Hello,

We equip land-survey crews, who work from fields with no runway. We need a twin-motor fixed-wing mapping UAV that is thrown by hand and flies its lines under an autopilot at up to 20 m/s. We plan on 1,500 a year.

It must carry up to 1.5 kg and take off at no more than 11.5 kg. The usual payload is our camera: 360 g, 12 V, 7 W, body 100 x 74 x 43 mm, with four M3 threads at 72 x 48 mm in its lens face. The lens stands 16 mm out of that face and sees 63 degrees. It looks straight down and must not touch the ground on landing.

Please use the packs that we already stock: 22.2 V, 22 Ah, 61 x 200 x 90 mm, 2.5 kg each. With two of them we want an hour at 560 W of drive power, with a fifth of the charge left. For short jobs the crews will fly with one.

They turn hard at the end of each line, so allow for 2 g at full mass. They land on the belly on grass, or under a parachute opened at up to 20 m/s where there is no clear strip. Work doesn't stop for rain (IPX3).

The aircraft travels in an estate car. Packed, no piece may be longer than 1.35 m, and wings and tail must go on and come off without tools.

The airframe with its fittings, but without drive, electronics and packs, should cost us no more than 400 euros a set. Our factory makes light moulded aircraft. Its presses take mouldings up to 1.25 m long, and it has nobody to laminate by hand.

Could you send us a design?

Regards,
Head of field equipment

---

Places are x from the centre plane, y aft from the nose and z up from the belly pads' soles, in mm.

**1. What an hour and a hard turn ask for**

- Energy: two packs hold 2 x 22.2 V x 22 Ah = 977 Wh, of which 782 Wh may be used. 560 W of shaft power at 85% efficiency, plus 20 W of electronics, draws about 680 W. That gives 69 minutes; one pack gives half.
- Mass: packs and payload take 6.5 kg, which leaves 5.0 kg for everything else.
- Turn: 11.5 kg x 9.81 x 2 = 226 N, or 113 N a wing, acting near x 550.
- Parachute: I allow 1,250 N at opening, shared by two front eyes.

**2. A foam shell on carbon tubes**

A thin laminated skin would be stiffer, but needs the hand work that the factory lacks. I choose EPO bead foam at 40 g/l: some 28 litres weigh about 1.1 kg. Carbon tubes carry the bending.

The fuselage is 1,450 long and the press stops at 1,250. Its two halves therefore end at y 1105, and a separate tail cone follows. The wing foam is 1,076 long.

A tailless wing would save that joint. But the balance point moves from y 448 to 465 with packs and payload, 5.5% of the 307 chord, which is about all that a tailless aircraft tolerates. A tailplane of 0.15 m², 0.83 m behind the balance point, accepts it.

**3. Wings that leave the fuselage at the root**

A one-piece wing of 2,430 won't pack. Split at the root, each wing with its protruding tubes is 1,210 long.

- A 16 x 14 cross tube is glued through the fuselage, and the wing's 13.9 mm tube slides into it. At the centre the cross tube is alone: 113 N x (550 - 84) mm = 53 N m, over 166 mm³ = 317 MPa. A good wrapped tube stands about 600.
- The rear cross tube floats 0.6 each way fore and aft, so that two tubes never fight over the wing's place.
- Nested PA6 boxes close the joints. Eight sprung steel hooks lock wings, tailplanes and tail. Each has a window that drops over a square tooth, so a pull runs in the strip's plane and can't bend it open. A thumb frees it with about 14 N.

**4. Propellers big enough to throw 10 kg**

With full payload I expect 10.6 kg, or 104 N, and a stall near 13.5 m/s (0.72 m², lift coefficient 1.3). No arm throws that fast, so thrust must do the rest. Two 15 x 10 inch propellers give 53 N each. The motors must run before the throw: started half a second after a level one at 7 m/s, they need 0.65 s more for the missing 6.5 m/s, and the aircraft falls some 4 m. The blades then turn only 150 ahead of the thrower's hands, so these need a marked place. Two orange EVA ridges, 5 high and 120 apart, lie across the belly. The front one keeps the fingers behind y 448, and the rear one bears on the hands while they hold back 106 N of thrust. The lens between them is 28 inside the belly, where flat fingers don't reach it. The aircraft balances up to 60 ahead of the grip's middle, and the thrust pulls some 130 above the hands. At full thrust that leaves the wrists about 6 + 14 = 20 N m, nose down. Hands under the belly can push up but hardly pull down. Pushing at the front ridge, they bear 104 N x 60 mm = 6 N m, so 14 stay unheld. The grip needs holds that can also be pulled down, which the model lacks. They must be tried before any throw, with the propellers off and cords that pull 106 N at the motors.

The motors may start only once both hands are on the grip, so a launch takes two people. The thrower presses the arming switch, which is behind the wing, and takes the grip. The second, also behind the wing, starts the motors from the ground station at the thrower's word. If the throw is called off, the motors stop before a hand leaves the grip. A card with these steps comes with each aircraft.

The propellers' discs reach 57 below the pads. Ten-inch propellers would clear the ground, but at equal power they give about 81 N together. Raising the motors 58 would put them on pylons above the wing. I keep the large propellers. A rigid blade which stops low can break on landing, and a folding one, some 170 long, would strike the wing's leading edge, 83 behind it, on starting. Before touchdown the speed controllers must therefore park the blades level, which takes a position sensor on each motor.

Each motor is rated at 280 W, which is 0.40 N m at 6,700 rpm. It sits at x 297, where the blade tips clear the hull by about 12. A 2 mm aluminium cross, a doubled plywood firewall and two plywood cheeks tie it to the main wing tube.

**5. Packs that set the balance**

Flat, the packs would be 180 wide in a bay of 168. On edge they take 122. A loose foam block, 82 long, fills the bay ahead of them. With one pack, block and pack change places.

The camera stands on 25 mm posts. Its lens ends 34 above the soles, over a 70 mm hole that flares to clear the view.

**6. Torque at the control surfaces**

At 20 m/s and full throw, with a hinge coefficient of 0.3:

| Surface | Needs | Servo gives |
|---|---|---|
| Aileron | 0.11 N m | 0.34 |
| Elevator | 0.04 N m | 0.31 |
| Rudder | 0.06 N m | 0.28 |

Ailerons and rudder have rods and horns. An elevator rod would have to be unhooked before the tailplane came off. Each elevator servo therefore sits on the hinge line, and a 4.2 mm stud on its arm enters a socket in the elevator's root. The 0.15 of play at 14 mm radius costs 0.6 degrees.

**7. A parachute in the belly**

A servo arm turns from under the hatch, the air throws the hatch back, and a lanyard pulls out the pilot chute. With the packed canopy's whole weight on it at 2 g, the latch needs 6 N x 0.3 x 18 mm = 0.03 N m of the servo's 0.16.

Both eyes of a side are one 3 mm plate of 6061-T6, threaded on the two cross tubes. At 625 N its narrow part over the front hook sees about 100 MPa. A canopy for 11.5 kg would open with 11.5 / 8 x 1,250 = 1,800 N, or 900 N an eye. That is about 145 MPa, just over half of yield; a 2 mm plate would see 215. The plates lie 1.3 off the root boxes' webs, because 1 mm further out the wing's nesting lip would strike them.

The bay itself takes only a canopy for 8 kg. For the larger one it must grow forward into the payload bay, and the latch, its servo and the bulkhead must move with it.

**8. Power and signals across the joints**

- A motor draws 70 A at most. Each wing's power connector has two 40 A contacts a pole, so 35 A each.
- One pack alone may have to give 140 A, so its plug is rated for 150 A. Its 125 A fuse and the motors' 60 A fuses bear full throttle only for a short time, so the autopilot must limit it; how long is to be taken from the fuses' curves.
- Wing cables and hoses lie in a channel behind the main spar. In the fuselage, leads run along the bay's walls and reach the wings' connectors through windowed plates.

**Making, at 1,500 a year**

- Shells, surfaces, upper hatches: moulded EPO with draft. Spar covers: die-cut EPO sheet. Tailplanes and elevators are symmetric, so one mould serves both sides.
- Belly pads, grip ridges: moulded EVA.
- Root boxes, horns, servo bases, studs: injection-moulded PA6 with thin, even walls. Latch trays and bolts: ASA.
- Rims, hatch frame, tube stiffeners, screwed covers: routed from 1.5 mm PC sheet, flat and without moulds.
- Firewalls, cheeks, equipment boards, hatch stiffeners, parachute hatch: laser-cut 3 mm birch plywood.
- Hooks: laser-cut from 0.5 mm spring strip and bent.
- Motor crosses and bridle plates: laser-cut aluminium.
- Pushrods: threaded stainless rod. Drive studs: turned brass. Latch springs: coiled stainless wire. Circuit boards: FR4.
- Bought: tubes, motors, propellers, servos, hinges, connectors, avionics.

**Assembly and service**

1. Glue stiffeners and studs into the fuselage halves; close them round deck, battery floor and tail socket.
2. Fit cross tubes, root boxes, pads and grip ridges.
3. Fit boards, avionics, camera and parachute.
4. Build the tail round its tubes, then each wing on its motor frame.
5. In the field, latch on tail and wings, fit propellers, load packs, shut the hatches, check the balance.

Aileron and rudder servos, speed controllers and wing boards come out from behind screwed covers. Elevator servos come out sideways once the tailplane is off.

**Check against the brief**

- Payload 1.5 kg, take-off 11.5 kg: not shown yet. The estimate of 10.6 kg leaves only 0.9; a complete aircraft with wiring and glue is to be weighed.
- 560 W: met, 2 x 280 W. One hour: 69 minutes by calculation; to be flown.
- One pack: balance at y 465 by calculation; to be flown.
- 20 m/s: to be tested. Hand launch: missed at any mass until the grip has holds for 20 N m; then to be tested up to full mass, first with cords in place of the propellers.
- 2 g: to be tested with a load on the wings; by calculation the cross tube sees 317 MPa of about 600. The wing's lift isn't shown: at 11.5 kg and 20 m/s the turn needs a coefficient of 226 / (245 x 0.72) = 1.28, and I assume a stall at 1.3. That limit must be measured, and the wing enlarged if it leaves no margin.
- Camera: met; lens 34 above the soles.
- Belly landing: missed until the blades park level, as one that stops low can break. The pads are to be tested.
- Parachute: to be tested with one pack and the camera, 7.0 kg. Missed when heavier: 8.1 kg with one pack and the full payload, 9.5 kg with two packs and the camera, against 8.
- Rain: to be tested. The nacelles are open at the chin, so the speed controllers are coated; the servos are waterproof.
- Longest packed piece: met, 1,210 of 1,350. No tools: met for wings and tail.
- Press: met, 1,105 at most of 1,250.
- 400 euros: not costed. Shared tail moulds and flat sheet parts serve it; parts, moulds and assembly must be priced before release.
- 1,500 a year: not shown; press and assembly times are to be worked out.
- The static ports need a flight calibration.

**To be done next**

The model that follows has none of these changes yet. All three hold up its release.

1. Redraw the parachute's bay for a canopy for 11.5 kg: its length, hatch and latch, and the room that they leave for the payload.
2. Choose coated speed controllers and position sensors that park the blades, find the sensors' place at the motors, and try whether the blades stay level in the airstream.
3. Draw holds at the grip that the thrower can pull down, clear of the blades and the camera's view.

design.py (build123d, millimetres) builds the pieces and their assembly, and ends with product, the parts list, where each made piece names the folder of its shop programs. Its other words: bodies: what moves as one, the first standing still; joins: how the copies of a body hold; joints: a tree, each at 0 in the pose drawn; stops: copies that meet at the end of a range; loops: pins that close a linkage; springs: their two ends; cables: drawn only; order: each copy with the way it comes from, and how far; show: about six seconds of the product at work; yearly: how many are made in a year; spec: the ratings, loads, sizes and flows of such a product; drives: what moves each axis; tools: tool points with their payload; balances: it walks, flies, swims or balances. Part 1 of 4:

FILE: design.py
"""Twin-motor fixed-wing mapping aircraft, 2430 span: moulded foam on carbon tubes.

x runs along the span (port wing positive), y aft from the nose, z up from the underside of the belly pads.
"""
import math
from functools import cache
from types import SimpleNamespace

from build123d import *


# ---------------------------------------------------------------- stock and shop sizes
SHEET, PLY, WALL, WEB = 1.5, 3, 1.5, 2  # PC sheet, plywood, moulded walls and webs
DRAFT, FOAM_DRAFT = 1, 1.5
EPO_DENSITY, EVA_DENSITY = 40, 150  # grams a litre, to which the moulds are charged: airframe, belly pads and grip ridges
SEAM, GLUE = 0.5, 0.1  # round a hatch; a bond line
PILOT_2, PILOT_26, CLEAR_2, CLEAR_26, CLEAR_3 = 1.55, 2, 2.4, 3, 3.4
BOSS_2, BOSS_26 = 4.5, 5.5
STUD_D, STUD_LENGTH, STUD_RIBS = 6, 10, (11, 1.2, 2.5)  # ribs: across, thick, lead-in
STUD_HOLE = STUD_D + GLUE, STUD_LENGTH + 0.2

# ---------------------------------------------------------------- fuselage skin
SPAN, LENGTH = 2430, 1450
# y, half width, belly, back, height of the widest line, fullness above and below
HULL = [(0, 3, 56, 62, 59, 2, 2), (3, 10, 49, 69, 59, 2, 2), (10, 18, 42, 80, 60, 2, 2), (25, 29, 34, 96, 61, 2.1, 2.2),
        (50, 44, 25, 114, 64, 2.3, 2.7), (90, 62, 16, 133, 68, 2.6, 3.6), (143, 78, 10, 150, 72, 2.8, 4.5),
        (210, 89, 7, 163, 76, 2.8, 5.2), (290, 97, 6, 173, 79, 2.8, 5.8), (380, 100, 6, 178, 80, 2.8, 6),
        (480, 100, 6, 178, 80, 2.8, 6), (590, 99, 6, 173, 81, 2.9, 6), (700, 94, 7, 166, 82, 3, 5.8),
        (800, 84, 12, 158, 84, 3, 5.4), (900, 73, 18, 151, 86, 3, 5), (1000, 63, 27, 144, 87, 3, 4.2),
        (1111, 52, 36, 138, 87, 3, 3.5), (1220, 42, 45, 131, 87, 2.8, 3), (1320, 32, 53, 124, 87, 2.6, 2.7),
        (1380, 26, 58, 120, 87, 2.4, 2.5), (1415, 21, 62, 115, 87, 2.3, 2.3), (1436, 15, 68, 107, 86, 2.2, 2.2),
        (1446, 9, 75, 97, 85, 2, 2), (LENGTH, 3, 81, 89, 85, 2, 2)]
# wing root fairing: x, leading edge, trailing edge, underside, thickness ratio, thickness of the trailing edge
FAIRING = [(118, 381, 688, 117, 1, 3), (111, 380, 690, 116.5, 1.02, 3), (104, 376, 697, 115, 1.07, 3), (97, 366, 716, 112, 1.17, 4),
           (88, 348, 752, 107, 1.32, 8), (72, 330, 790, 104, 1.44, 22), (45, 330, 800, 104, 1.49, 36)]

# ---------------------------------------------------------------- wing
WING_LE, CHORD, UNDERSIDE, EDGE = 381, 307, 117, 3
FOIL = [(307, 3), (276, 12), (246, 20), (215, 27.5), (184, 33.5), (153, 38), (123, 41), (92, 42), (61, 40.5), (31, 34.5),
        (15, 28.5), (4, 20), (0, 13), (4, 7), (15, 3.5), (31, 1.3), (55, 0)]  # flat-bottomed, 13.7% thick
NOSE_HEIGHT = FOIL[12][1]
BAND_IN, WING_JOINT, BAND_OUT = 118, 132, 146
# x, leading edge, trailing edge, underside, thickness ratio
WING_BREAK = (580, 381, 688, 117, 1)
WING_TIP = [(1095, 381, 662, 117, 0.92), (1125, 385, 660, 117.7, 0.88), (1155, 398, 659, 120, 0.78), (1180, 419, 658, 123, 0.64),
            (1200, 449, 657, 126, 0.46), (1211, 482, 657, 128, 0.28), (SPAN / 2, 515, 657, 129, 0.14)]
MAIN_SPAR, REAR_SPAR = (438, 137), (591, 131)  # y, z
AILERON_IN, AILERON_OUT, AILERON_AXIS = 683, 1086, (611, 126)
AILERON_UP, AILERON_DOWN = 22, 28
MOTOR_X, MOTOR_Z, PROP_Y = 297, 133, 298
# nacelle: y, half width, belly, back, widest line, fullness above and below
POD = [(346, 29, 103, 162, 130, 3.5, 3.5), (360, 32, 97, 166, 130, 3.2, 3.5), (385, 34, 90, 170, 130, 2.9, 3.5),
       (420, 34, 86, 171, 130, 2.6, 3.6), (455, 34, 86, 165, 127, 2.4, 3.8), (490, 32, 86, 154, 123, 2.4, 3.8),
       (525, 28, 89, 143, 120, 2.4, 3.4), (555, 20, 97, 134, 119, 2.2, 2.8), (576, 11, 106, 128, 119, 2, 2.3), (586, 4, 112, 125, 119, 2, 2)]

# ---------------------------------------------------------------- tail
TAIL_JOINT, TAIL_Z = 1115.5, 80
TAIL_FOIL = [(216, 1.5), (184, 4.4), (151, 7), (108, 9.5), (65, 10.5), (43, 10), (22, 8.3), (11, 6.3), (3, 3.5)]  # half section
FITTING = [(221, 2), (208, 5), (190, 8.5), (171, 10.5), (120, 12.5), (60, 13), (22, 10.5), (8, 7), (2, 3.6)]  # half section of the root boxes
FITTING_LE, TAILPLANE_JOINT, FITTING_OUT = 1220, 49, 63
FITTING_POINT = 1250, 20  # from this y forward the root box's outer edge runs in to a point, at this angle
# x, leading edge, trailing edge, thickness ratio
TAILPLANE = [(TAILPLANE_JOINT, 1222, 1440, 1), (345, 1263, 1440, 0.82)]
TAILPLANE_TIP = [TAILPLANE[1], (359, 1266, 1440, 0.76), (369, 1274, 1440, 0.6), (375, 1287, 1440, 0.4), (377, 1305, 1440, 0.2)]
TAIL_SPAR_Y, ELEVATOR_Y, ELEVATOR_OUT, TAIL_THROW = 1334, 1392, 313, 25
# z, leading edge, trailing edge, thickness ratio
FIN = [(114, 1124, 1393, 1.2), (378, 1183, 1373, 0.8)]
FIN_TIP = [FIN[1], (389, 1187, 1372, 0.74), (398, 1198, 1372, 0.58), (404, 1222, 1371, 0.36), (406, 1260, 1371, 0.18)]
RUDDER_Y, RUDDER_LOW, RUDDER_HIGH = 1322, 127, 359
# the blend at the fin's root, on a plane that falls with the cone's back: height over it, leading edge, trailing edge, thickness ratio
FIN_BLEND, BACK_SLOPE = [(-9, 1119, 1402, 3.2), (-3, 1120, 1400, 2.3), (1, 1122.5, 1398, 1.8), (4, 1125.5, 1396, 1.55)], ((1220, 131), 3.8)

# ---------------------------------------------------------------- propeller, 15 x 10 inch
PROP_D, PROP_PITCH, PROP_HUB, PROP_LEAN = 381, 254, (22, 12), (34, 29)
BLADE = [(6, 14, 9), (22, 17, 7), (45, 27, 5), (75, 33, 4), (110, 31, 3.2), (145, 24, 2.4), (172, 16, 1.8), (PROP_D / 2, 8, 1.2)]  # radius, chord, thickness

# ---------------------------------------------------------------- fuselage bays and hatches
FLOOR, SILL, BAY_HALF, BULKHEAD = 22, 119, 84, 705
NOSE_HATCH, BRIDGE = (114, 340), (340, 402)  # y from, to: battery hatch, distribution hatch
BRIDGE_HALF, BRIDGE_Y = 52, sum(BRIDGE) / 2
RIM_IN = [(54, 130), (63, 141), (73, 190), (80, 260), (BAY_HALF, 320)]  # half width, y
RIM_OUT = [(57, 123), (68, 143), (78, 190), (86, 260), (89, 320)]
SEAT = Plane(Location((0, BRIDGE[1], 150), (-2.9, 0, 0)))  # the payload hatch's seat, which falls toward the tail
MAIN_HATCH, GUTTER, TONGUE = [(62, 0), (74, 238), (60, 458)], 9, (40, 6)  # tongue: wide, long
DRAINS, DRAIN_WIDTH, VENT = (328, 428), 14, (790, 110, 8)  # drains along the seat; vent y, z, diameter
VENT_SEAT, SWITCH_BODY, SWITCH_BEZEL, SWITCH_BUTTON = 82, 17, (11, 2), (6, 3.5)  # x of the vent's countersunk seat; the arming switch's length, and diameter, height
RUN_OFFS = [((79, 2), (88.5, -13)), ((70, 2), (81, -26))]  # the channel under each drain: x and height over the seat at both ends
CAMERA_Y, CAMERA_HOLE, CAMERA_SCREWS, TRAY_SCREWS = 515, 70, (72, 48), (46, 46)
# The camera stands on posts, with its lens 28 inside the belly. The hole's mouth flares from this height: it clears the lens's 63 degrees, and its aft edge doesn't scoop
CAMERA_POSTS, CAMERA_FLARE, CAMERA_BODY = 25, 11, (100, 74, 43)
PLATFORM, AUTOPILOT_Y, CENTRE_HOLES = 96, 780, (60, 84)
RECEIVER_Y, RECEIVER_BAY, RECEIVER_SEAT, RECEIVER_SCREWS = 1012, (63, 69, 18), 131, 41
RECEIVER_LEAD = 26, 11  # behind the middle; it passes a six-way plug
RTK_Y, RTK_SEAT, ANTENNA_PLATE, SMA = 916, 148, 30, 6.35  # SMA: 1/4-36 UNS
# The parachute hatch's outer face; y runs forward from its hinges, so that the airflow throws it open
BELLY = Plane(Location((0, 906, 23.1), (3.2, 0, 0)) * Rot(0, 0, 180))
CHUTE_BAY, CHUTE_LEDGE, CHUTE_SHAFT, CHUTE_HINGES, CHUTE_OPEN = (113, 172, 52), 5, 187, 30, 177
CHUTE_PACK, CHUTE_RAMP, RISER_EXIT, LANYARD = (108, 167, 50), (1.5, 30), 40, (24, 150)  # ramp: deep, angle; from the hinges; the lanyard's holes
PAD_IN, PAD_TOP = 66, 16
PAD = [(234, 77, 12), (242, 83, 5), (262, 88, 0), (380, 93, 0), (560, 93, 0), (700, 91, 0), (735, 88, 2), (747, 82, 11)]  # y, outer edge, sole
# Ridges across the belly, ahead of the thrower's hands and behind them: wide, long, high; y of each; z of their seat. They end 1 above the pads' soles
GRIP_RIDGE, GRIP_Y, GRIP_SEAT = (120, 20, 7), (438, 578), 8
DOUBLER_Y, TAIL_TUBE_Z, FIN_SPAR_Y = 990, 66, 1275
LOCATING_BOSSES = [(40, 65, 12), (640, 14, 7), (950, 122, 12), (1075, 42, 7)]  # y, z, diameter
CONE_BOSSES = [(1275, 62, 8), (1400, 103, 10)]
CABLE_STUDS = [(y, z) for y in (460, 566) for z in (104, 116)]
STACK_HOLES, SPACERS, BOARD = (72, 40), (10, 30), 1.6  # distribution board: hole pattern, standoffs below and above
FRAME_Z = SILL + sum(SPACERS) + BOARD
DISTRIBUTION_BOARD, CENTRE_BOARD, WING_BOARD, WING_BOARD_HOLES, BOARD_CORNER = (84, 52), (70, 94), (36, 48), 38, 2
MOTOR_TERMINALS, TERMINAL_Y = (12.3, 25.5), 19.5  # plus, minus, either side of the middle; their row behind it
PACK_TERMINALS, PACK_ROWS = (9, 25), (-5, -TERMINAL_Y)  # the same for the packs: plus stands close to the shunt
PRESS_PITCH, PRESS_HOLE = 2.54, 1.475  # each of the packs' terminals is pressed into four by four plated holes
# Two 6S 22 Ah packs lie on edge between the trim block and the stop. The aircraft then balances at y 448 with the camera and at 455 with its full payload.
# Block and packs change places for one pack (y 465), or for a payload that lies far aft
PACK, PACK_Y, TRIM_BLOCK, MIDI_FUSE = (61, 200, 90), 322, (100, 82, 50), (14, 56, 12)
PACK_FRONT, PACK_AFT, NOSE_STEP = PACK_Y - PACK[1] / 2, PACK_Y + PACK[1] / 2, 58
# Fuses and connectors hang in the board's own leads and stay where they are, over the packs, in both settings; only the loop of the packs' leads moves.
# With the packs forward it lies in a channel under the hatch's front edge, and rises through notches in the rim and the hatch's stiffener
PACK_CONNECTOR, CONNECTOR_Y, PACK_FUSE_Y, PACK_OUTLET = (31, 56, 15), 226, 290, 79.5  # the mated pair; the middle of it and of the fuse; z of the packs' leads
LEAD_PAD = (31, 32, 2)  # stuck under the socket, to keep it off the cells
LEAD_CHANNEL, NOSE_TONGUE = (60, 127), 80  # wide, y of its front edge at the rim; the battery hatch's tongue reaches past it on both sides
BATTERY_STOP, PLATE_SLOT = (176, 46), 92
STRAPS, BATTERY_PLATE, PLATE_ENDS = (202, 265, 328), 2, (142, 434)  # all ahead of the deck; the first pair of slots is for packs that are set forward
BOLT_TRAVEL, LATCH_TRAY, LATCH_SPRING = 6, (14, 40, 14.5), (5, 0.5, 14.5, 19)  # spring: outside, wire, fitted, free

# ---------------------------------------------------------------- quick-release joints
BOX, LIP, COLLAR = 8.5, 4, 7.5  # between the two webs; the nesting lip; bosses behind a web
DE9, DB9W4 = 25, 47.04  # screw centres of the D-sub shells E and B, IEC 60807-3
DSUB_SHELL, DSUB_WINDOW = (5.7, 10.7), (4.6, 11.4)  # IEC 60807-3 rear shell, and its cut-out: shorter than the screw centres by, high
HOOK_STRIP, HOOK_WIDTH, HOOK_RADIUS, HOOK_FOOT, HOOK_BOSS = 0.5, 10, 2, 8, 10.5
HOOK_EARS, HOOK_WINDOW, HOOK_BAR, HOOK_TIP = (15, 3), (6.4, 3), 2.5, (35, 3.5)  # wide, long; wide, long; behind the window; the lead-in's angle and length
TOOTH, CATCH_PLAY, BUTTON, BUTTON_PEG = (5.4, 1.75), 0.5, (10, 6, 2), 2.4  # tooth: wide, deep; button: wide, long, proud
CATCH, BUTTON_Z = -BOX - WEB - CATCH_PLAY, -0.6 - BUTTON[1] / 2
HOOK_DEPTH, HOOK_SCREW, HOOK_SLOT, HOOK_ROOM = 7, 7, (-4.5, 0.05), (0.9, 8.2)  # under the skin; from the leg; the socket's slot; in the foam: outward, deep
BRIDLE_EYES, EYE_WIDTH, EYE_HOLE, EYE_LENGTH, EYE_BOSS, EYE_PLATE = [(400, 133), (623, 126)], 10, 3.4, 19, 1.3, 3
SPAR_FLOAT, TUBE_LEAD = 0.6, 0.3  # the rear cross tube's play fore and aft, each way; the chamfer on tubes that slide together
END_PLAY = 1, 0.4  # from a wing root's rings to the cross tubes' ends: the main one is glued, and the rear one floats between them
BALANCE_Y = 458  # a quarter of the root chord

# ---------------------------------------------------------------- wing bays and controls
MAIN_TUBE, OUTER_TUBE, REAR_TUBE, TUBE_START, CROSS_TUBE = (14, 560), (12, 1000), (12, 600), 5, 260  # diameter, length
CHANNEL, PANEL = (461, 509, 143), 4  # cable channel: y from, to, ceiling; the foam cover under it
CELLS = [(222, 266), (338, 420), (428, 511), (580, 690), (698, 808), (880, 1000)]  # x from, to of the lightening cells
WIRING_BAY, WIRING_STUDS, SERVO_STUD = (544.5, 486), (452, 520), (844, 452)
HORN_X, RUDDER_HORN_Z = 856, 204
PITOT, PITOT_TIP, PITOT_LENGTH = (829, 123, 4), WING_LE - 5, 86  # x, z, diameter: a plain pitot tube, low on the nose, where the air meets it end on
# The static port is a tee that opens on both faces of the wing at 88% of the chord, clear of slipstream and aileron. Suction above and pressure below
# cancel there at every incidence, so that the speed reads within 4%; rain drains through it. x, y; diameter, length, branch
STATIC_PORT, STATIC_TEE, HOSE_D = (650, 648), (4, 14, 9), 3
AILERON_HINGES, ELEVATOR_HINGES, RUDDER_HINGES = (726, 830, 934, 1038), (116, 171, 226, 281), (150, 245, 340)
HINGE_D, HINGE_LEG, HINGE_GAP, END_GAP = 2.5, 16, 1, 1.5
HINGE_HOLE = HINGE_D + GLUE, HINGE_LEG - HINGE_GAP + 0.5
STIFFENER_D, AILERON_TUBE = 3, (703, 360)  # start, length
ELEVATOR_TUBE, RUDDER_TUBE = (55, ELEVATOR_OUT - 55), (RUDDER_LOW, RUDDER_HIGH - RUDDER_LOW)  # from end to end
TAILPLANE_SPAR, FIN_SPAR = (7.9, 323), (6, 270, 72)  # diameter, length; the fin's foot
STIFFENER_AFT = 25  # from the hinge line
SERVO, SMALL_SERVO, SERVO_LUGS, SERVO_SHAFT = (13, 28.5, 27), (11.5, 23, 20), (-7, -5), 6.5  # case: thick, long, high; shaft from its end
LUG_HOLE, LUG_END, SPLINE = 2.75, 4.95, (5, 4.1)  # from the case's ends; diameter, height
ARM, ARM_BLADE, STUD_ARM, DRIVE_STUD = 18, (3, 5.5), 14, (4.2, 7)
ROD_CENTRES, BALL_REACH, BALL_SEAT, ROD_END = 87, 2.7, 7, 15
HORN_EYE, HORN_HOLE, HORN_BASE, HORN_SCREWS, HORN_SLOPE = 11, 2.1, (36, 8, 29), (12, 15), 13  # base: wide, from and to behind the hinge line
HOLDER, HOLDER_DEPTH, CLAMP_AT, COVER_AT, HOLDER_POSTS, POST_CORE = (-29.5, 16.5, 23), 18.2, -17, (-25, 11.5), 18, 7
SERVO_PAD, SPACER_D = (24, 14, 1), 4  # the clamp squeezes the pad by 0.3; the spacers carry the horn screws' load past the foam
FIREWALL_Y, FIREWALL, CROSS, CROSS_HOLES, MOTOR_PCD, CHEEK_X = 354, 46, 2, 34, 25, 18.5
# The phases leave the side of the motor's base downward, and turn aft under the firewall in a trough that is open at the nacelle's chin
LEAD_OUTLET, PHASE_PITCH, PHASE_Z, TROUGH = (5, 22), 4.2, 98.5, (15, 374, 402)  # outlet: from the mounting face, from the axis; trough: wide, y of its floor from, to
ESC, ESC_Y, ESC_SEAT, ESC_STUDS = (37, 74, 16), 460, 92, (411, 509)


# ================================================================ shape helpers
def tan(degrees):
    return math.tan(math.radians(degrees))


def block(x0, x1, y0, y1, z0, z1):
    return Solid.make_box(x1 - x0, y1 - y0, z1 - z0, Plane((x0, y0, z0)))


def peg(start, way, d, length, draft=0):
    """A round bar from start along way, which narrows by its draft."""
    at = Plane(start, z_dir=way)
    return Solid.make_cone(d / 2, d / 2 - length * tan(draft), length, at) if draft else Solid.make_cylinder(d / 2, length, at)


def polygon(points, radius=0):
    """A face through corners (x, y) or (x, y, radius)."""
    face = Face(Wire.make_polygon([p[:2] for p in points]))
    for p in points:
        if r := p[2] if len(p) > 2 else radius:
            face = face.fillet_2d(r, [min(face.vertices(), key=lambda v: math.dist((v.X, v.Y), p[:2]))])
    return face if face.normal_at().Z > 0 else -face


def oblong(x0, x1, y0, y1, radius=0):
    return polygon([(x0, y0), (x1, y0), (x1, y1), (x0, y1)], radius)


def mirrored(half, radius=0):
    """A face that is symmetric about x = 0, from its corners on the positive side."""
    return polygon([*half, *((-p[0], *p[1:]) for p in half[::-1])], radius)


def prism(face, start, end, plane=Plane.XY):
    return Solid.extrude(plane.offset(start) * face, plane.z_dir * (end - start))


def oval_points(row, angles):
    y, half, belly, back, widest, above, below = row
    for angle in angles:
        c, s = math.cos(math.radians(angle)), math.sin(math.radians(angle))
        n, high = (above, back - widest) if s > 0 else (below, widest - belly)
        r = (abs(c) ** n + abs(s) ** n) ** (-1 / n)
        yield Vector(half * r * c, y, widest + high * r * s)


def half_oval(row):
    """The port half of a fuselage section, with draft from the centre plane."""
    points = list(oval_points(row, range(90, -91, -10)))
    run = row[1] * math.radians(10)
    ends = [Vector(run, 0, -run * tan(FOAM_DRAFT)), Vector(-run, 0, -run * tan(FOAM_DRAFT))]
    return Wire([Edge.make_spline(points, ends, parameters=list(range(len(points))), scale=False), Edge.make_line(points[-1], points[0])])


def oval(row):
    side = half_oval(row).edges().filter_by(GeomType.BSPLINE)[0]
    return Wire([side, side.mirror(Plane.YZ)])


def knots(points):
    run = [0]
    for a, b in zip(points, points[1:]):
        run.append(run[-1] + math.dist(a, b) ** 0.8)
    return run


def wing_section(x, le, te, under, ratio, edge=EDGE):
    points = [(x, le + u * (te - le) / CHORD, under + h * ratio + (edge - EDGE * ratio) * (u / CHORD) ** 2 * (h > 0)) for u, h in FOIL]
    curve = Edge.make_spline(points, parameters=knots(FOIL))
    return Wire([curve, Edge.make_line(points[-1], (x, te, under)), Edge.make_line((x, te, under), points[0])])


def whole(half):
    return [*half, (0, 0), *((u, -h) for u, h in half[::-1])]


def tail_section(plane, station, le, te, ratio, half=TAIL_FOIL):
    """A symmetric section in the plane's XY, at a station along its normal."""
    chord, edge = half[0]
    points = [plane.from_local_coords((le + u * (te - le) / chord, h * ratio + math.copysign(edge * (1 - ratio) * u / chord, h), station)) for u, h in whole(half)]
    return Wire([Edge.make_spline(points, parameters=knots(whole(half))), Edge.make_line(points[-1], points[0])])


def grown(table, grow, aft=None, flat=False):
    """A section's face, cut off square at aft and grown all round; flat: its underside runs straight back."""
    def trimmed(run):
        k = next(i for i, p in enumerate(run) if p[0] < aft - 6)
        (u0, h0), (u1, h1) = run[k - 1], run[k]
        return [(aft, h1 + (h0 - h1) * (aft - u1) / (u0 - u1)), *run[k:]]

    if aft:
        table = trimmed(table) if flat else trimmed(trimmed(table)[::-1])[::-1]
    curve, end = Edge.make_spline(table, parameters=knots(table)), table[0][0] + grow
    points = [Vector(p) + curve.tangent_at(Vector(p)).cross(Vector(0, 0, 1)) * grow for p in table]
    points[0] = Vector(end, points[0].Y)
    points[-1] = Vector(table[-1][0], -grow) if flat else Vector(end, points[-1].Y)
    corners = [points[-1], Vector(end, -grow), points[0]] if flat else [points[-1], points[0]]
    return Face(Wire([Edge.make_spline(points, parameters=knots(table)), *(Edge.make_line(a, b) for a, b in zip(corners, corners[1:]))]))


def bay(rows, radius=4):
    """A room that the core draws out of a fuselage half; rows: y, half width, floor, ceiling. The floor is a flat seat."""
    sections = []
    for k, (y, half, low, high) in enumerate(rows):
        lean = FOAM_DRAFT * ((k == 0) - (k == len(rows) - 1))
        face = polygon([(-1, low), (half, low, radius), (half, high, radius), (-1, high + half * tan(FOAM_DRAFT))])
        sections.append(Pos(0, y, 0) * Rot(0, 0, lean) * Rot(90, 0, 0) * face.outer_wire())
    return Solid.make_loft(sections, ruled=True)


def seat(at, d, play=0):
    """A tube's seat, drawn out along x by its play each way."""
    with BuildSketch() as sketch:
        with Locations(at):
            SlotOverall(d + 2 * play, d) if play else Circle(d / 2)
    return sketch.face()


def other_hand(shape):
    with BuildPart() as part:
        add(shape.mirror(Plane.YZ))
    return part.part


# ================================================================ the skin
ACROSS = Plane.YZ  # sketches seen from the port wing tip: (y, z), extruded along x
UPWARD = Plane((0, 0, 0), x_dir=(0, 1, 0), z_dir=(0, 0, 1))  # the fin's sections


@cache
def hull():
    return Solid.make_loft([half_oval(row) for row in HULL])


@cache
def fuselage_skin():
    """The port half ahead of the tail joint, with the wing root fairing."""
    fairing = Solid.make_loft([wing_section(*row) for row in FAIRING])
    return hull().cut(block(-10, 200, TAIL_JOINT - BOX - WEB, LENGTH + 10, 0, 200)).fuse(fairing)


@cache
def wing_skin():
    root = Face(wing_section(BAND_OUT, *WING_BREAK[1:]))
    inner = Solid.extrude(root, (WING_BREAK[0] - BAND_OUT, 0, 0))
    outer = Solid.make_loft([wing_section(*WING_BREAK), wing_section(*WING_TIP[0])], ruled=True)
    return inner.fuse(outer, Solid.make_loft([wing_section(*row) for row in WING_TIP]))


@cache
def pod():
    return Solid.make_loft([oval(row) for row in POD])


def surface(plane, panel, tip):
    return Solid.make_loft([tail_section(plane, *row) for row in panel], ruled=True).fuse(Solid.make_loft([tail_section(plane, *row) for row in tip]))


@cache
def tailplane_skin():
    return surface(ACROSS, TAILPLANE, TAILPLANE_TIP)


@cache
def fin_skin():
    return surface(UPWARD, FIN, FIN_TIP)


def blade_section(radius, chord, thick):
    twist = min(math.degrees(math.atan(PROP_PITCH / (2 * math.pi * radius))), 10 + radius * 0.7)
    plane = Plane(Plane.XZ.location * Rot(0, 0, twist))
    points = [plane.from_local_coords((chord * (0.45 - u / TAIL_FOIL[0][0]), thick * h / 21, -radius)) for u, h in whole(TAIL_FOIL)]
    return Wire([Edge.make_spline(points, parameters=knots(whole(TAIL_FOIL))), Edge.make_line(points[-1], points[0])])


# ================================================================ quick-release joints
# Each joint is drawn in a plane of its own: z = 0 is the parting of the two boxes, and the plug half lies toward +z.
def wing_outline(grow, aft=None):
    return Pos(WING_LE, UNDERSIDE) * grown(FOIL, grow + 0.5, aft and aft - WING_LE, flat=True)


def fitting_outline(grow, aft=None):
    return Pos(FITTING_LE, TAIL_Z) * grown(whole(FITTING), grow, aft and aft - FITTING_LE)


def ring_outline(grow, aft=None):
    _, half, belly, back, *rest = next(row for row in HULL if row[0] == 1111)
    grow += 1
    return Face(Rot(-90, 0, 0) * oval((0, half + grow, belly - grow, back + grow, *rest)))


# tubes: place, the diameters in the socket half and the plug half, and the play in the socket half; hooks: place on the skin and the way they face
WING_BOX = SimpleNamespace(plane=ACROSS.offset(WING_JOINT), outline=wing_outline, socket_aft=687.5, plug_aft=None, cuff_aft=685.5, lip_aft=640,
                           socket_cuff=WING_JOINT - BOX - WEB - BAND_IN, plug_cuff=BAND_OUT - WING_JOINT,
                           tubes=[(MAIN_SPAR, 16, 14, 0), (REAR_SPAR, 14, 12, SPAR_FLOAT)], plugs=[((486, 135), DB9W4), ((538, 135), DE9)],
                           hooks=[((416, UNDERSIDE), 180), ((570, UNDERSIDE - 0.5), 180)], eyes=BRIDLE_EYES)
TAILPLANE_BOX = SimpleNamespace(plane=ACROSS.offset(TAILPLANE_JOINT), outline=fitting_outline, socket_aft=1441, plug_aft=ELEVATOR_Y - 9,
                                cuff_aft=ELEVATOR_Y - 9, lip_aft=1358, socket_cuff=0, plug_cuff=FITTING_OUT - TAILPLANE_JOINT,
                                tubes=[((TAIL_SPAR_Y, TAIL_Z), 10, 8, 0)], plugs=[], hooks=[((1310, TAIL_Z + 13), 0)], eyes=[])
TAIL_BOX = SimpleNamespace(plane=Plane((0, TAIL_JOINT, 0), x_dir=(-1, 0, 0), z_dir=(0, 1, 0)), outline=ring_outline, socket_aft=None, plug_aft=None,
                           cuff_aft=None, lip_aft=None, socket_cuff=0, plug_cuff=0, tubes=[((0, TAIL_TUBE_Z), 16, 14, 0)], plugs=[((0, 98), DE9)],
                           hooks=[((53, 87), -90), ((-53, 87), 90)], eyes=[])


def hook_places(joint):
    return [Pos(*at) * Rot(0, 0, angle) * Pos(0, -HOOK_DEPTH) for at, angle in joint.hooks]


def plug_screws(joint):
    return [(x + way * pitch / 2, y) for (x, y), pitch in joint.plugs for way in (-1, 1)]


def drafted(joint, grow, start, end, way=-1, aft=None):
    """The joint's outline from start to end, narrowing (-1) or widening (1) by its draft."""
    ends = ((start, grow), (end, grow + way * abs(end - start) * tan(DRAFT)))
    return Solid.make_loft([Pos(0, 0, z) * joint.outline(g, aft).outer_wire() for z, g in ends], ruled=True)


def notch(width, y0, y1, floor, mouth):
    """A gap in a wall that stands along z, opening toward its rim."""
    flare = abs(mouth - floor) * tan(2 * DRAFT)
    return Solid.make_loft([Pos(0, 0, z) * oblong(-half, half, y0, y1).outer_wire() for z, half in ((floor, width / 2), (mouth, width / 2 + flare))], ruled=True)


def plug_windows(joint):
    with BuildSketch() as sketch:
        for at, pitch in joint.plugs:
            with Locations(at):
                RectangleRounded(pitch - DSUB_WINDOW[0], DSUB_WINDOW[1], 1.5)
    return sketch.sketch


def socket_box(joint):
    """The half on the fuselage: a web, a skirt that takes the other half's lip, tube collars, and for each hook a slot with a square tooth."""
    back, tip = -BOX - WEB, HOOK_STRIP / 2 - TOOTH[1]
    with BuildPart() as part:
        add(drafted(joint, 0, back, 0))
        add(drafted(joint, -WALL, -BOX, 1, 1, joint.socket_aft), mode=Mode.SUBTRACT)
        if joint.socket_cuff:
            add(drafted(joint, 0, back, back - joint.socket_cuff))
            add(drafted(joint, -WALL, back, back - joint.socket_cuff - 1, 1, joint.socket_aft), mode=Mode.SUBTRACT)
        for at, d, _, play in joint.tubes:
            extrude(Pos(0, 0, -BOX) * seat(at, d + 3.6, play), EYE_BOSS if joint.eyes else BOX - 2, taper=DRAFT)
            extrude(Pos(0, 0, back) * seat(at, d + GLUE, play), 12, taper=-DRAFT / 2, mode=Mode.SUBTRACT)
        for at in (*plug_screws(joint), *joint.eyes):
            add(peg((*at, back), (0, 0, -1), BOSS_26, COLLAR - WEB - 1, DRAFT))
        for at in joint.eyes:
            add(peg((*at, -BOX), (0, 0, 1), BOSS_26, EYE_BOSS, DRAFT))
            add(Pos(*at) * notch(EYE_WIDTH + 1, 6, 40, EYE_BOSS - BOX - 0.2, 1), mode=Mode.SUBTRACT)
        if joint.plugs:
            extrude(Pos(0, 0, back) * plug_windows(joint), WEB, mode=Mode.SUBTRACT)
            extrude(Pos(0, 0, back) * plug_windows(joint), -COLLAR, taper=-DRAFT, mode=Mode.SUBTRACT)
            with Locations(*plug_screws(joint), *joint.eyes):
                Hole(PILOT_26 / 2, 20)
        with Locations(*hook_places(joint)):
            add(block(-HOOK_WIDTH / 2 - 0.6, HOOK_WIDTH / 2 + 0.6, *HOOK_SLOT, back, -BOX), mode=Mode.SUBTRACT)
            add(prism(polygon([(1, back), (1, -BOX), (tip + 0.5, -BOX), (tip, -BOX - 0.7), (tip, back)]), -TOOTH[0] / 2, TOOTH[0] / 2, Plane.YZ))
            add(notch(BUTTON[0] + 0.6, 3, 12, -BOX, 1), mode=Mode.SUBTRACT)
    return part.part


def plug_box(joint):
    """The half that comes off: a web, a nesting lip, a cuff round the foam, tube collars, and for each hook a slot and a boss."""
    with BuildPart() as part:
        add(drafted(joint, -WALL - 0.2, 0, -LIP, -1, joint.lip_aft))
        add(drafted(joint, -2 * WALL - 0.2, 0, -LIP - 1, 1, joint.lip_aft), mode=Mode.SUBTRACT)
        with Locations(*hook_places(joint)):
            add(notch(BUTTON[0] + 3, 1, 12, 0, -LIP - 1), mode=Mode.SUBTRACT)
        add(drafted(joint, 0, 0, joint.plug_cuff or WEB, -1, joint.plug_aft))
        if joint.plug_cuff:
            add(drafted(joint, -WALL - 0.2, WEB, joint.plug_cuff + 1, 1, joint.cuff_aft), mode=Mode.SUBTRACT)
        for at, _, d, _ in joint.tubes:
            add(peg((*at, WEB), (0, 0, 1), d + 3.6, COLLAR - WEB, DRAFT))
            add(peg((*at, 0), (0, 0, 1), d, COLLAR, -DRAFT / 2), mode=Mode.SUBTRACT)
            add(peg((*at, COLLAR), (0, 0, -1), d + 1, 1, 30), mode=Mode.SUBTRACT)  # lead-in
        with Locations(*hook_places(joint)):
            add(block(-HOOK_WIDTH / 2 - 0.2, HOOK_WIDTH / 2 + 0.2, -3.1, HOOK_STRIP / 2 + 0.15, 0, WEB), mode=Mode.SUBTRACT)
            with Locations((0, -HOOK_SCREW)):
                add(peg((0, 0, WEB), (0, 0, 1), BOSS_26, HOOK_BOSS - WEB, DRAFT))
                add(peg((0, 0, HOOK_BOSS), (0, 0, -1), PILOT_26 + 0.1, HOOK_BOSS, 0.6 * DRAFT), mode=Mode.SUBTRACT)
        if joint.plugs:
            with Locations(*plug_screws(joint)):
                add(peg((0, 0, WEB), (0, 0, 1), BOSS_26, COLLAR - WEB, DRAFT))
                Hole(PILOT_26 / 2, 20)
            extrude(plug_windows(joint), COLLAR + 1, taper=-DRAFT, mode=Mode.SUBTRACT)
    return part.part


def tenon(joint, start, end, aft):
    """The foam that is glued in a box's cuff; in the plug half it is notched round the hooks' feet."""
    foam, half = prism(joint.outline(-WALL - 0.25, aft), start, end, joint.plane), HOOK_EARS[0] / 2 + 0.7
    return foam if end < 0 else foam.cut(*(joint.plane * (place * block(-half, half, -50, 20, 0, end + 1)) for place in hook_places(joint)))


@cache
def make_port_wing_socket():
    return socket_box(WING_BOX)


@cache
def make_port_wing_root():
    with BuildPart() as part:
        add(plug_box(WING_BOX))
        add(peg((BALANCE_Y, UNDERSIDE - 0.8, 0), (0, 0, 1), 2.6, 10, 2 * DRAFT))  # the balance mark under the root
        for (at, outside, bore, _), clear in zip(WING_BOX.tubes, END_PLAY):
            with BuildSketch():
                with Locations(at):
                    Circle(outside / 2 + 0.5)
                    Circle(bore / 2, mode=Mode.SUBTRACT)
            extrude(amount=CROSS_TUBE / 2 + clear - WING_JOINT)
    return part.part


def lug_holes(servo):
    return SERVO_SHAFT + LUG_HOLE, SERVO_SHAFT - servo[1] - LUG_HOLE


@cache
def make_port_tailplane_socket():
    """It also carries the elevator servo, which drops through its web."""
    thick, long, _ = SERVO
    with BuildPart() as part:
        add(socket_box(TAILPLANE_BOX))
        add(block(TAILPLANE_BOX.plug_aft, LENGTH, 0, 200, -1.2, 1), mode=Mode.SUBTRACT)
        with Locations(*((ELEVATOR_Y + y, TAIL_Z, -BOX - WEB) for y in lug_holes(SERVO))):
            add(peg((0, 0, 0), (0, 0, -1), BOSS_2, 4, DRAFT))
            Hole(PILOT_2 / 2, 5)
        with BuildSketch(Plane.XY.offset(-BOX)):
            with Locations((ELEVATOR_Y + SERVO_SHAFT - long / 2, TAIL_Z)):
                Rectangle(long + 0.4, thick + 0.4)
        extrude(amount=-WEB, mode=Mode.SUBTRACT)
    return part.part


def beside_point():
    """The corner that the pointed root box leaves to the tailplane's foam."""
    (y, angle), run = FITTING_POINT, 40
    return prism(polygon([(FITTING_OUT, y), (FITTING_OUT - run * tan(angle), y - run), (FITTING_OUT + 5, y - run), (FITTING_OUT + 5, y)]), -200, 200)


@cache
def make_port_tailplane_root():
    with BuildPart() as part:
        add(plug_box(TAILPLANE_BOX))
        add(TAILPLANE_BOX.plane.location.inverse() * beside_point(), mode=Mode.SUBTRACT)
    return part.part


def make_front_ring():
    return socket_box(TAIL_BOX)


def make_rear_ring():
    return plug_box(TAIL_BOX)


def make_latch_hook():
    """A straight leg whose window drops over the socket's tooth and whose ears bear on the back of the plug's web: a pull runs in the strip's plane
    and can't bend it open. The foot only makes it a spring: it presses 0.2 into the slot's wall, and 14 N on the button bend it clear of the tooth."""
    t, r, (angle, tip) = HOOK_STRIP, HOOK_RADIUS + HOOK_STRIP / 2, HOOK_TIP
    with BuildPart() as part:
        with BuildSketch(Plane.YZ):
            with BuildLine():
                foot = Line((-r - HOOK_FOOT, HOOK_BOSS + t / 2), (-r, HOOK_BOSS + t / 2))
                heel = JernArc(foot @ 1, foot % 1, r, -90)
                leg = Line(heel @ 1, (0, CATCH - HOOK_BAR))
                nose = JernArc(leg @ 1, leg % 1, r, -angle)
                PolarLine(nose @ 1, tip, -90 - angle)
            trace(line_width=t)
        extrude(amount=HOOK_WIDTH / 2, both=True)
        add(block(-HOOK_EARS[0] / 2, HOOK_EARS[0] / 2, -t / 2, t / 2, WEB, WEB + HOOK_EARS[1]))
        add(block(-HOOK_WINDOW[0] / 2, HOOK_WINDOW[0] / 2, -t, t, CATCH, CATCH + HOOK_WINDOW[1]), mode=Mode.SUBTRACT)
        add(peg((0, -t, BUTTON_Z), (0, 1, 0), BUTTON_PEG + GLUE, 2 * t), mode=Mode.SUBTRACT)
        with Locations((0, -HOOK_SCREW, HOOK_BOSS)):
            Hole(CLEAR_26 / 2, 1)
    return part.part


def make_latch_button():
    """It stands on the hook's leg, located by its peg; the notch in the socket's skirt guides it, and its flange keeps it captive there."""
    wide, long, proud = BUTTON
    high = HOOK_DEPTH + proud - HOOK_STRIP / 2
    with BuildPart() as part:
        with BuildSketch():
            RectangleRounded(wide + 2.4, long, 1)
        extrude(amount=1.2)
        with BuildSketch():
            RectangleRounded(wide, long, 1.5)
        extrude(amount=high, taper=DRAFT / 2)
        fillet(part.edges().group_by(Axis.Z)[-1], 0.6)
        with GridLocations(wide / 2, 0, 2, 1):
            add(peg((0, 0, 0), (0, 0, 1), BUTTON_PEG, high - WALL, DRAFT), mode=Mode.SUBTRACT)
        add(peg((0, 0, 0), (0, 0, -1), BUTTON_PEG, HOOK_STRIP))
    return part.part


def make_bridle_plate():
    """Both bridle eyes of one side. It lies in the wing socket, threaded on the two cross tubes, which take the opening shock; two screws only keep it
    in place."""
    half, low, arch = EYE_WIDTH / 2, UNDERSIDE + 3, UNDERSIDE + 14.5
    (front, front_z), (aft, aft_z), (fore_hook, aft_hook) = *BRIDLE_EYES, (at[0] for at, _ in WING_BOX.hooks)
    with BuildPart() as part:
        with BuildSketch():
            add(polygon([(front - half, front_z + EYE_LENGTH), (front - half, front_z - half, 3), (fore_hook - 10, front_z - half, 2), (fore_hook - 7, arch, 2),
                         (fore_hook + 7, arch, 2), (fore_hook + 10, low, 2), (aft_hook - 7, low, 2), (aft_hook - 7, arch, 2), (aft_hook + 7, arch, 2), (aft_hook + 7, low, 2),
                         (aft + half, low, 3), (aft + half, aft_z + EYE_LENGTH), (aft - half, aft_z + EYE_LENGTH), (aft - half, 136, 2), (565, 147, 60),
                         (MAIN_SPAR[0], 153.5, 60), (front + half, 145.5, 2), (front + half, front_z + EYE_LENGTH)]))
            with Locations(*BRIDLE_EYES):
                Circle(CLEAR_26 / 2, mode=Mode.SUBTRACT)
                with Locations((0, EYE_LENGTH)):
                    Circle(half)
                    Circle(EYE_HOLE / 2, mode=Mode.SUBTRACT)
            for at, d, _, play in WING_BOX.tubes:
                add(seat(at, d + 0.2, play), mode=Mode.SUBTRACT)
            for at, pitch in WING_BOX.plugs:
                with Locations(at):
                    RectangleRounded(pitch + 6.5, 11, 2.5, mode=Mode.SUBTRACT)
        extrude(amount=EYE_PLATE)
    return part.part


def make_foam_stud():
    """It is pushed into a plain hole with glue: four ribs cut into the foam and keep it from turning, and are widest near the buried end."""
    across, thick, lead = STUD_RIBS
    widest = STUD_LENGTH - lead
    with BuildPart() as part:
        with BuildSketch(Plane.XY.offset(widest)) as star:
            Circle(STUD_D / 2)
            for angle in (45, -45):
                Rectangle(across, thick, rotation=angle)
        extrude(amount=lead, taper=DRAFT / 2)
        extrude(star.sketch, amount=-widest, taper=DRAFT / 2)
        add(turned([(0, 0), (across, 0), (across, widest), (across / 2 + 0.1, widest + 0.3), (STUD_D / 2 - 0.5, STUD_LENGTH), (0, STUD_LENGTH)]), mode=Mode.INTERSECT)
        Hole(PILOT_26 / 2)
    return part.part


def stud_hole(at, way):
    return peg(Vector(at) - Vector(way), way, STUD_HOLE[0], STUD_HOLE[1] + 1)


# ================================================================ fuselage foam
def rim_outline(inset=0, aft=BRIDGE[1]):
    (x, y), *side = RIM_OUT
    return mirrored([(x - inset, y + inset, 6), *((x - inset, y, 40) for x, y in side), (RIM_OUT[-1][0] - inset, aft, 2)])


def main_hatch_outline(inset=0):
    (x0, y0), (x1, y1), (x2, y2) = MAIN_HATCH
    return mirrored([(x0 - inset, y0 + inset, max(8 - inset, 4)), (x1 - inset, y1, 600), (x2 - inset, y2 - inset, 25 - inset)])


def receiver_outline(inset=0):
    return mirrored([(39 - inset, RECEIVER_Y - 47 + inset, 9 - inset), (36 - inset, RECEIVER_Y + 47 - inset, 12 - inset)])


def nose_hatch_room(inset=0):
    front, aft = NOSE_HATCH
    return prism(polygon([(front + inset, SILL + inset / 2, 8), (aft - inset, SILL + inset / 2), (aft - inset, 200), (front + inset, 200)]), -120, 120, ACROSS)


def chute_hatch_outline(grow=0):
    wide, long, _ = CHUTE_BAY
    half = wide / 2 + CHUTE_LEDGE - 2 + grow
    return oblong(-half, half, 1 - CHUTE_LEDGE - grow, long + CHUTE_LEDGE + 1 + grow, 12 + grow)


def sill_outline(grow=0):
    return oblong(-40 - grow, 40 + grow, CHUTE_BAY[1] + 0.2 - 10 * grow, CHUTE_BAY[1] + CHUTE_LEDGE + 1.2 + grow)


def doubler_outline(grow=0):
    return oblong(-46 - grow, 46 + grow, 40 - grow, 103 + grow, 8)


def hook_rooms(joint):
    """Behind a socket's web, for the hooks' tips and for the bosses of the bridle plate's screws."""
    half, back = HOOK_WIDTH / 2 + 1, -BOX - WEB
    return [*(joint.plane * (place * block(-half, half, -8, HOOK_ROOM[0], back - HOOK_ROOM[1], -BOX)) for place in hook_places(joint)),
            *(joint.plane * peg((*at, -BOX), (0, 0, -1), BOSS_26 + 0.9, COLLAR) for at in joint.eyes)]


def beside_hooks(start, end, half):
    """The room for the tail joint's hooks, from the centre plane out."""
    (x, z), _ = TAIL_BOX.hooks[0]
    return block(-1, x - HOOK_DEPTH + HOOK_ROOM[0], start, end, z - half, z + half)

@cache
def fuselage_rooms():
    """All that the core forms in the port half."""
    wide, long, deep = CHUTE_BAY
    receiver_floor = RECEIVER_SEAT - RECEIVER_BAY[2] - PLY
    ring, channel = TAIL_JOINT - BOX - WEB, LEAD_CHANNEL[1]
    return [
        bay([(75, 32, NOSE_STEP, 98), (143, 54, NOSE_STEP, 110)], 8),  # nose bay; the trim block bears on the step under it
        bay([(PACK_FRONT - TRIM_BLOCK[1] - 2, 62.5, FLOOR, 137), *((y, x, FLOOR, 137) for x, y in RIM_IN[2:]), (410, BAY_HALF, FLOOR, 137),
             (BULKHEAD, BAY_HALF, FLOOR, 126)]),  # battery and payload bays
        block(-1, BATTERY_STOP[0] / 2 + 0.2, PACK_AFT - GLUE, PACK_AFT + PLY + GLUE, FLOOR + BATTERY_PLATE - GLUE, FLOOR + BATTERY_PLATE + BATTERY_STOP[1] + GLUE),
        prism(polygon([(channel - 13, 90), (channel - 11, 109, 6), (channel, SILL - SHEET - 1), (channel, SILL), (channel + 18, SILL), (channel + 18, 90)]),
              -1, LEAD_CHANNEL[0] / 2, ACROSS),  # for the packs' leads
        prism(rim_outline(-0.2, BRIDGE[1] + 0.2), SILL - SHEET, SILL + GLUE),
        nose_hatch_room(),
        block(-1, NOSE_TONGUE / 2 + 0.2, NOSE_HATCH[0] - TONGUE[1] - 2, NOSE_HATCH[0] + 12, SILL - 1, SILL + PLY + 0.6),
        block(-1, BRIDGE_HALF, BRIDGE[0] - 1, BRIDGE[1], 125, 200),
        block(-1, BRIDGE_HALF, BRIDGE[1] - 1, BRIDGE[1] + 5, SEAT.origin.Z + 0.5, 200),
        block(-1, 40, BRIDGE[1] - 1, BRIDGE[1] + 14, 125, 143.5),  # room for the motors' leads
        prism(main_hatch_outline(), 0, 70, SEAT),
        prism(main_hatch_outline(GUTTER), -20, 1, SEAT),
        SEAT * block(-1, TONGUE[0] / 2 + 0.2, MAIN_HATCH[2][1] - 1, MAIN_HATCH[2][1] + TONGUE[1] + 2, 0.5, SHEET + PLY + 0.6),
        *(block(-1, BAY_HALF, y - half, y + half, 120, z + half) for (y, z), half in ((MAIN_SPAR, 12.5), (REAR_SPAR, 11.5))),  # round the stiffeners' eyes
        *(prism(polygon([(-1, FLOOR - 5), (66, FLOOR - 5, 4), (66, FLOOR + 1), (-1, FLOOR + 1)]), -y - 11, 11 - y, Plane.XZ) for y in STRAPS),  # these turn a new strap up to its slot
        Pos(0, CAMERA_Y) * turned([(0, 0), (CAMERA_HOLE / 2 + CAMERA_FLARE, 0), (CAMERA_HOLE / 2, CAMERA_FLARE), (CAMERA_HOLE / 2, FLOOR), (0, FLOOR)]),
        peg((0, CAMERA_Y, FLOOR - 3), (0, 0, 1), math.hypot(*CAMERA_SCREWS) + 8, 4),  # for the heads of the posts' screws
        *(block(-1, GRIP_RIDGE[0] / 2 + GLUE, y - GRIP_RIDGE[1] / 2 - GLUE, y + GRIP_RIDGE[1] / 2 + GLUE, -5, GRIP_SEAT) for y in GRIP_Y),  # the grip ridges' seats
        bay([(BULKHEAD - 8, 61, PLATFORM, 124), (848, 49, PLATFORM, 117)]),  # autopilot bay
        block(-1, 48.2, AUTOPILOT_Y - 58.2, AUTOPILOT_Y + 58.2, PLATFORM - PLY, PLATFORM + 1),
        block(-1, 38, AUTOPILOT_Y - 50, AUTOPILOT_Y + 50, PLATFORM - PLY - 4, PLATFORM),
        bay([(842, 20, PLATFORM + 2, 116), (935, 20, 88, 112)]),  # cable tunnel
        bay([(925, 50, 38, 100), (ring - 7, 34, 52, 100)], 10),  # tail boom
        bay([(1066, 26, 70, 120), (ring + 2, 26, 70, 118)]),
        block(-1, 34, ring - 14, ring + 1, 55, 92),
        prism(doubler_outline(0.2), -DOUBLER_Y - PLY - GLUE, -DOUBLER_Y + GLUE, Plane.XZ),
        prism(receiver_outline(), RECEIVER_SEAT, 200),
        block(-1, RECEIVER_BAY[0] / 2, RECEIVER_Y - RECEIVER_BAY[1] / 2, RECEIVER_Y + RECEIVER_BAY[1] / 2, receiver_floor, RECEIVER_SEAT + 1),
        peg((0, RECEIVER_Y + RECEIVER_LEAD[0], 90), (0, 0, 1), RECEIVER_LEAD[1], 25),
        *(stud_hole((0, RECEIVER_Y + way * RECEIVER_SCREWS, RECEIVER_SEAT), (0, 0, -1)) for way in (-1, 1)),
        peg((0, RTK_Y, RTK_SEAT), (0, 0, 1), ANTENNA_PLATE + 0.4, 20),
        peg((0, RTK_Y, 105), (0, 0, 1), 12, 50),
        prism(oblong(-wide / 2, wide / 2, 0, long, 12), 0, 2 * PLY + deep, BELLY),  # parachute bay
        prism(chute_hatch_outline(SEAM), -20, PLY, BELLY),
        prism(sill_outline(GLUE), 0, 2 * PLY, BELLY),
        BELLY * block(-BAY_HALF, BAY_HALF, -22, 12, -20, 0),  # the hatch folds back into this step
        BELLY * block(-BAY_HALF, BAY_HALF, RISER_EXIT - 2.5, RISER_EXIT + 2.5, -20, 10),  # the riser's way out over the hatch's edge, open below
        BELLY * peg((0, CHUTE_SHAFT, -20), (0, 0, 1), 2 * ARM + 10, 20),
        BELLY * block(-26, 26, CHUTE_SHAFT - 9.2, CHUTE_SHAFT + 9.2, -20, 10 + PLY),
        BELLY * block(-22.5, 22.5, CHUTE_SHAFT - 7, CHUTE_SHAFT + 7, 5, 28),
        BELLY * block(-5, 5, CHUTE_SHAFT, CHUTE_SHAFT + 20, 17, 25),  # the latch servo's lead
        prism(oblong(470, 556, 103, 130, 4), -1, 92, ACROSS),  # cable groove behind its plate
        *(prism(seat(at, d + GLUE, play), -1, WING_JOINT, ACROSS) for at, d, _, play in WING_BOX.tubes),
        *(stud_hole((BAY_HALF, *at), (1, 0, 0)) for at in CABLE_STUDS),
        peg((-1, *VENT[:2]), (1, 0, 0), VENT[2], 110),
        *(SEAT * block(-1, 120, y - DRAIN_WIDTH / 2, y + DRAIN_WIDTH / 2, SHEET, SHEET + 3.5) for y in DRAINS),
        beside_hooks(ring - HOOK_ROOM[1], ring + 1, HOOK_WIDTH / 2 + 1),
    ]


@cache
def fuselage_form():
    """The port half as the cavity forms it, before the bays."""
    with BuildPart() as part:
        add(fuselage_skin())
        add(tenon(WING_BOX, BAND_IN - WING_JOINT - 1, -BOX - WEB, 670))
        add(hook_rooms(WING_BOX), mode=Mode.SUBTRACT)
        add(prism(oblong(458, 556, 123, 143, 4), 72, WING_JOINT, ACROSS), mode=Mode.SUBTRACT)  # the way to the wing's connectors
        add(peg((VENT_SEAT, *VENT[:2]), (1, 0, 0), SWITCH_BEZEL[0] + 1, 10, -30), mode=Mode.SUBTRACT)  # a countersunk seat for the arming switch
        add(block(PAD_IN - GLUE, 120, PAD[0][0] - GLUE, PAD[-1][0] + GLUE, -5, PAD_TOP), mode=Mode.SUBTRACT)
        for y, (top, foot) in zip(DRAINS, RUN_OFFS):
            add(SEAT * prism(polygon([top, foot, (120, foot[1]), (120, top[1])]), 0.5 - y - DRAIN_WIDTH / 2, DRAIN_WIDTH / 2 - y - 0.5, Plane.XZ), mode=Mode.SUBTRACT)
    return part.part


@cache
def fuselage_half():
    with BuildPart() as part:
        add(fuselage_form())
        for room in fuselage_rooms():
            add(room, mode=Mode.SUBTRACT, clean=False)
    return part.part


def locating(bosses, play=0):
    return [peg((1, y, z), (-1, 0, 0), d + 2 * play, 6 + play, 8) for y, z, d in bosses]


def tray_studs(side):
    return [(side * TRAY_SCREWS[0], CAMERA_Y + way * TRAY_SCREWS[1], FLOOR) for way in (-1, 1)]


def make_port_fuselage(drilled=True):
    with BuildPart() as part:
        add(fuselage_half())
        add(locating(LOCATING_BOSSES))
        if drilled:
            add([stud_hole(at, (0, 0, -1)) for at in tray_studs(1)], mode=Mode.SUBTRACT)
    return part.part


def make_starboard_fuselage(drilled=True):
    with BuildPart() as part:
        add(fuselage_half().mirror(Plane.YZ))
        add(locating(LOCATING_BOSSES, 0.15), mode=Mode.SUBTRACT)
        if drilled:
            add([stud_hole(at, (0, 0, -1)) for at in tray_studs(-1)], mode=Mode.SUBTRACT)
    return part.part


def both_halves(half):
    return half.fuse(half.mirror(Plane.YZ))


def lining(wall, start, end):
    """The room inside a hatch: the hull less its wall."""
    rows = [(y, half - wall, belly, back - wall, *rest) for y, half, belly, back, *rest in HULL if start <= y <= end]
    return Solid.make_loft([oval(row) for row in rows])


def latch_places():
    """Battery hatch, payload hatch: y points along the bolt, z = 0 is the bolt's top."""
    return Pos(0, BRIDGE[0] - SEAM, FRAME_Z - 0.2), Pos(0, BRIDGE[1] + SEAM, FRAME_Z - 0.2) * Rot(0, 0, 180)


def latch_pocket(depth=4.1 + WALL):
    """For the tray, and under it for the bolt's wedge."""
    wide, long, _ = LATCH_TRAY
    return block(-wide / 2 - GLUE / 2, wide / 2 + GLUE / 2, -long - GLUE / 2, 1, -depth, 40).fuse(wedge_room(0.8))


def wedge_room(play):
    return block(-BOLT_WIDTH / 2 - play, BOLT_WIDTH / 2 + play, -WALL - BOLT_TRAVEL - play, 1, -20, 0)


def battery_stiffener_outline(grow=0):
    front = NOSE_HATCH[0] - TONGUE[1]
    return rim_outline(3 - grow, NOSE_HATCH[1] - 4 + grow).fuse(oblong(-NOSE_TONGUE / 2 - grow, NOSE_TONGUE / 2 + grow, front, front + 30, 3))


def payload_stiffener_outline(grow=0):
    aft = MAIN_HATCH[2][1] + TONGUE[1]
    return main_hatch_outline(4.5 - grow).fuse(oblong(-TONGUE[0] / 2 - grow, TONGUE[0] / 2 + grow, aft - 30, aft, 3))


def make_battery_hatch():
    with BuildPart() as part:
        add(both_halves(hull() & nose_hatch_room(SEAM)))
        add(lining(13, 90, 380) & block(-120, 120, 140, 290, 100, 200), mode=Mode.SUBTRACT)
        add(prism(oblong(-62, 62, 100, 148, 10), -NOSE_HATCH[1] - 1, -280, Plane.XZ), mode=Mode.SUBTRACT)  # room for the packs' fuses and leads
        extrude(Pos(0, 0, SILL - 1) * battery_stiffener_outline(0.2), PLY + 1, dir=(0, 0, 1), mode=Mode.SUBTRACT)
        add(latch_places()[0] * latch_pocket(), mode=Mode.SUBTRACT)
    return part.part


def make_payload_hatch():
    """Drawn on its seat's plane."""
    level = SEAT.location.inverse()
    with BuildPart() as part:
        add(both_halves(level * fuselage_skin() & prism(main_hatch_outline(SEAM), SHEET + 0.2, 70)))
        add(level * lining(11, 380, 900) & prism(mirrored([(44, 55, 10), (55, 238), (42, 436, 12)]), -1, 60), mode=Mode.SUBTRACT)
        extrude(payload_stiffener_outline(0.2), SHEET + PLY, dir=(0, 0, 1), mode=Mode.SUBTRACT)
        add(level * latch_places()[1] * latch_pocket(20), mode=Mode.SUBTRACT)
    return part.part


def stack_holes():
    return [(x * STACK_HOLES[0] / 2, BRIDGE_Y + y * STACK_HOLES[1] / 2) for x in (-1, 1) for y in (-1, 1)]


def make_distribution_hatch():
    under = FRAME_Z + SHEET
    with BuildPart() as part:
        add(both_halves(hull() & block(-1, BRIDGE_HALF - SEAM, *BRIDGE, under, 200)))
        with Locations(*((*at, under) for at in stack_holes())):
            Hole(3.05, 2.4 + 2)  # a screw head and its magnet
        with Locations((0, BRIDGE_Y, under)):
            Hole(6.75, 30)
        add([place * block(-LID_TONGUE / 2 - SEAM, LID_TONGUE / 2 + SEAM, -1, BOLT_NOSE + 1, 0, 30) for place in latch_places()], mode=Mode.SUBTRACT)  # the bolts' way down to the frame
    return part.part


def make_receiver_hatch():
    under = RECEIVER_SEAT + SHEET
    with BuildPart() as part:
        add(both_halves(hull() & prism(receiver_outline(SEAM), under, 200)))
        with Locations(*((0, RECEIVER_Y + way * RECEIVER_SCREWS, under) for way in (-1, 1))):
            Hole(2.75)  # the way to its plate's screws; no magnets beside the compass
    return part.part


def make_trim_block():
    """It fills the battery bay ahead of the packs, or behind them, and keeps them from sliding."""
    with BuildPart() as part:
        with BuildSketch():
            RectangleRounded(*TRIM_BLOCK[:2], 8)
        extrude(amount=TRIM_BLOCK[2], taper=DRAFT)
        fillet(part.edges().group_by(Axis.Z)[-1], 3)
    return part.part


@cache
def make_port_belly_pad():
    with BuildPart() as part:
        for y, edge, sole in PAD:
            r = min(edge - PAD_IN, PAD_TOP - sole)
            with BuildSketch(Plane.XZ.offset(-y)):
                add(polygon([(PAD_IN, PAD_TOP), (PAD_IN, sole, r / 5), (edge, sole, r / 2), (edge, PAD_TOP)]))
        loft(ruled=True)
    return part.part


def make_grip_ridge():
    """It marks the thrower's grip by sight and touch; z = 0 is the face that is glued into the belly."""
    wide, long, high = GRIP_RIDGE
    with BuildPart() as part:
        with BuildSketch():
            RectangleRounded(wide, long, 6)
        extrude(amount=high, taper=DRAFT)
        fillet(part.edges().group_by(Axis.Z)[-1], 2)
    return part.part


# ================================================================ tail foam
def fin_root(grow=0):
    """The fin's tenon, which ends at the rudder's hinge line."""
    (z, le, te, ratio), (z1, le1, te1, ratio1) = FIN
    rows = [(z, le - grow, te, ratio + grow / 10), (z1, le1 - grow, te1, ratio1 + grow / 10)]
    return Solid.make_loft([tail_section(UPWARD, *row) for row in rows], ruled=True) & block(-20, 20, 0, RUDDER_Y - HINGE_GAP + grow, 0, 160)


@cache
def cone_rooms():
    start = TAIL_JOINT + WEB
    return [
        bay([(start - 2, 42, 54, 107), (start + 7, 42, 54, 107)], 9),  # behind the ring
        bay([(start + 3, 27, 78, 107), (1312, 14, 78, 104)]),
        block(-1, 6, 1300, ELEVATOR_Y - 8, 89, 97),  # the elevator servos' leads
        block(-1, 6, TAIL_SPAR_Y + 10, ELEVATOR_Y - 8, 76, 92),  # and their plugs, which come out with the servos
        block(-1, 60, ELEVATOR_Y + SERVO_SHAFT - SERVO[1] - 0.3, ELEVATOR_Y + SERVO_SHAFT + 0.3, TAIL_Z - 6.8, TAIL_Z + 6.8),
        peg((0, start, TAIL_TUBE_Z), (0, 1, 0), 14, 123),
        peg((-1, TAIL_SPAR_Y, TAIL_Z), (1, 0, 0), 10 + GLUE, 60),
        peg((0, FIN_SPAR_Y, FIN_SPAR[2]), (0, 0, 1), FIN_SPAR[0] + GLUE, 50),
        peg((0, FIN_LEAD[0][1], 100), (0, 0, 1), FIN_LEAD[1], 20),  # the rudder servo's lead
        beside_hooks(start - 2, TAIL_JOINT + HOOK_BOSS + 3.5, HOOK_EARS[0] / 2 + 0.7),
        fin_root(0.15),
    ]


def fin_blend():
    (y, z), slope = BACK_SLOPE
    back = Plane(Pos(0, y, z) * Rot(-slope, 0, 0) * Pos(0, -y, 0) * UPWARD.location)
    return Solid.make_loft([tail_section(back, *row) for row in FIN_BLEND]) & block(0, 50, 0, RUDDER_Y - HINGE_GAP - 1, 0, 200)
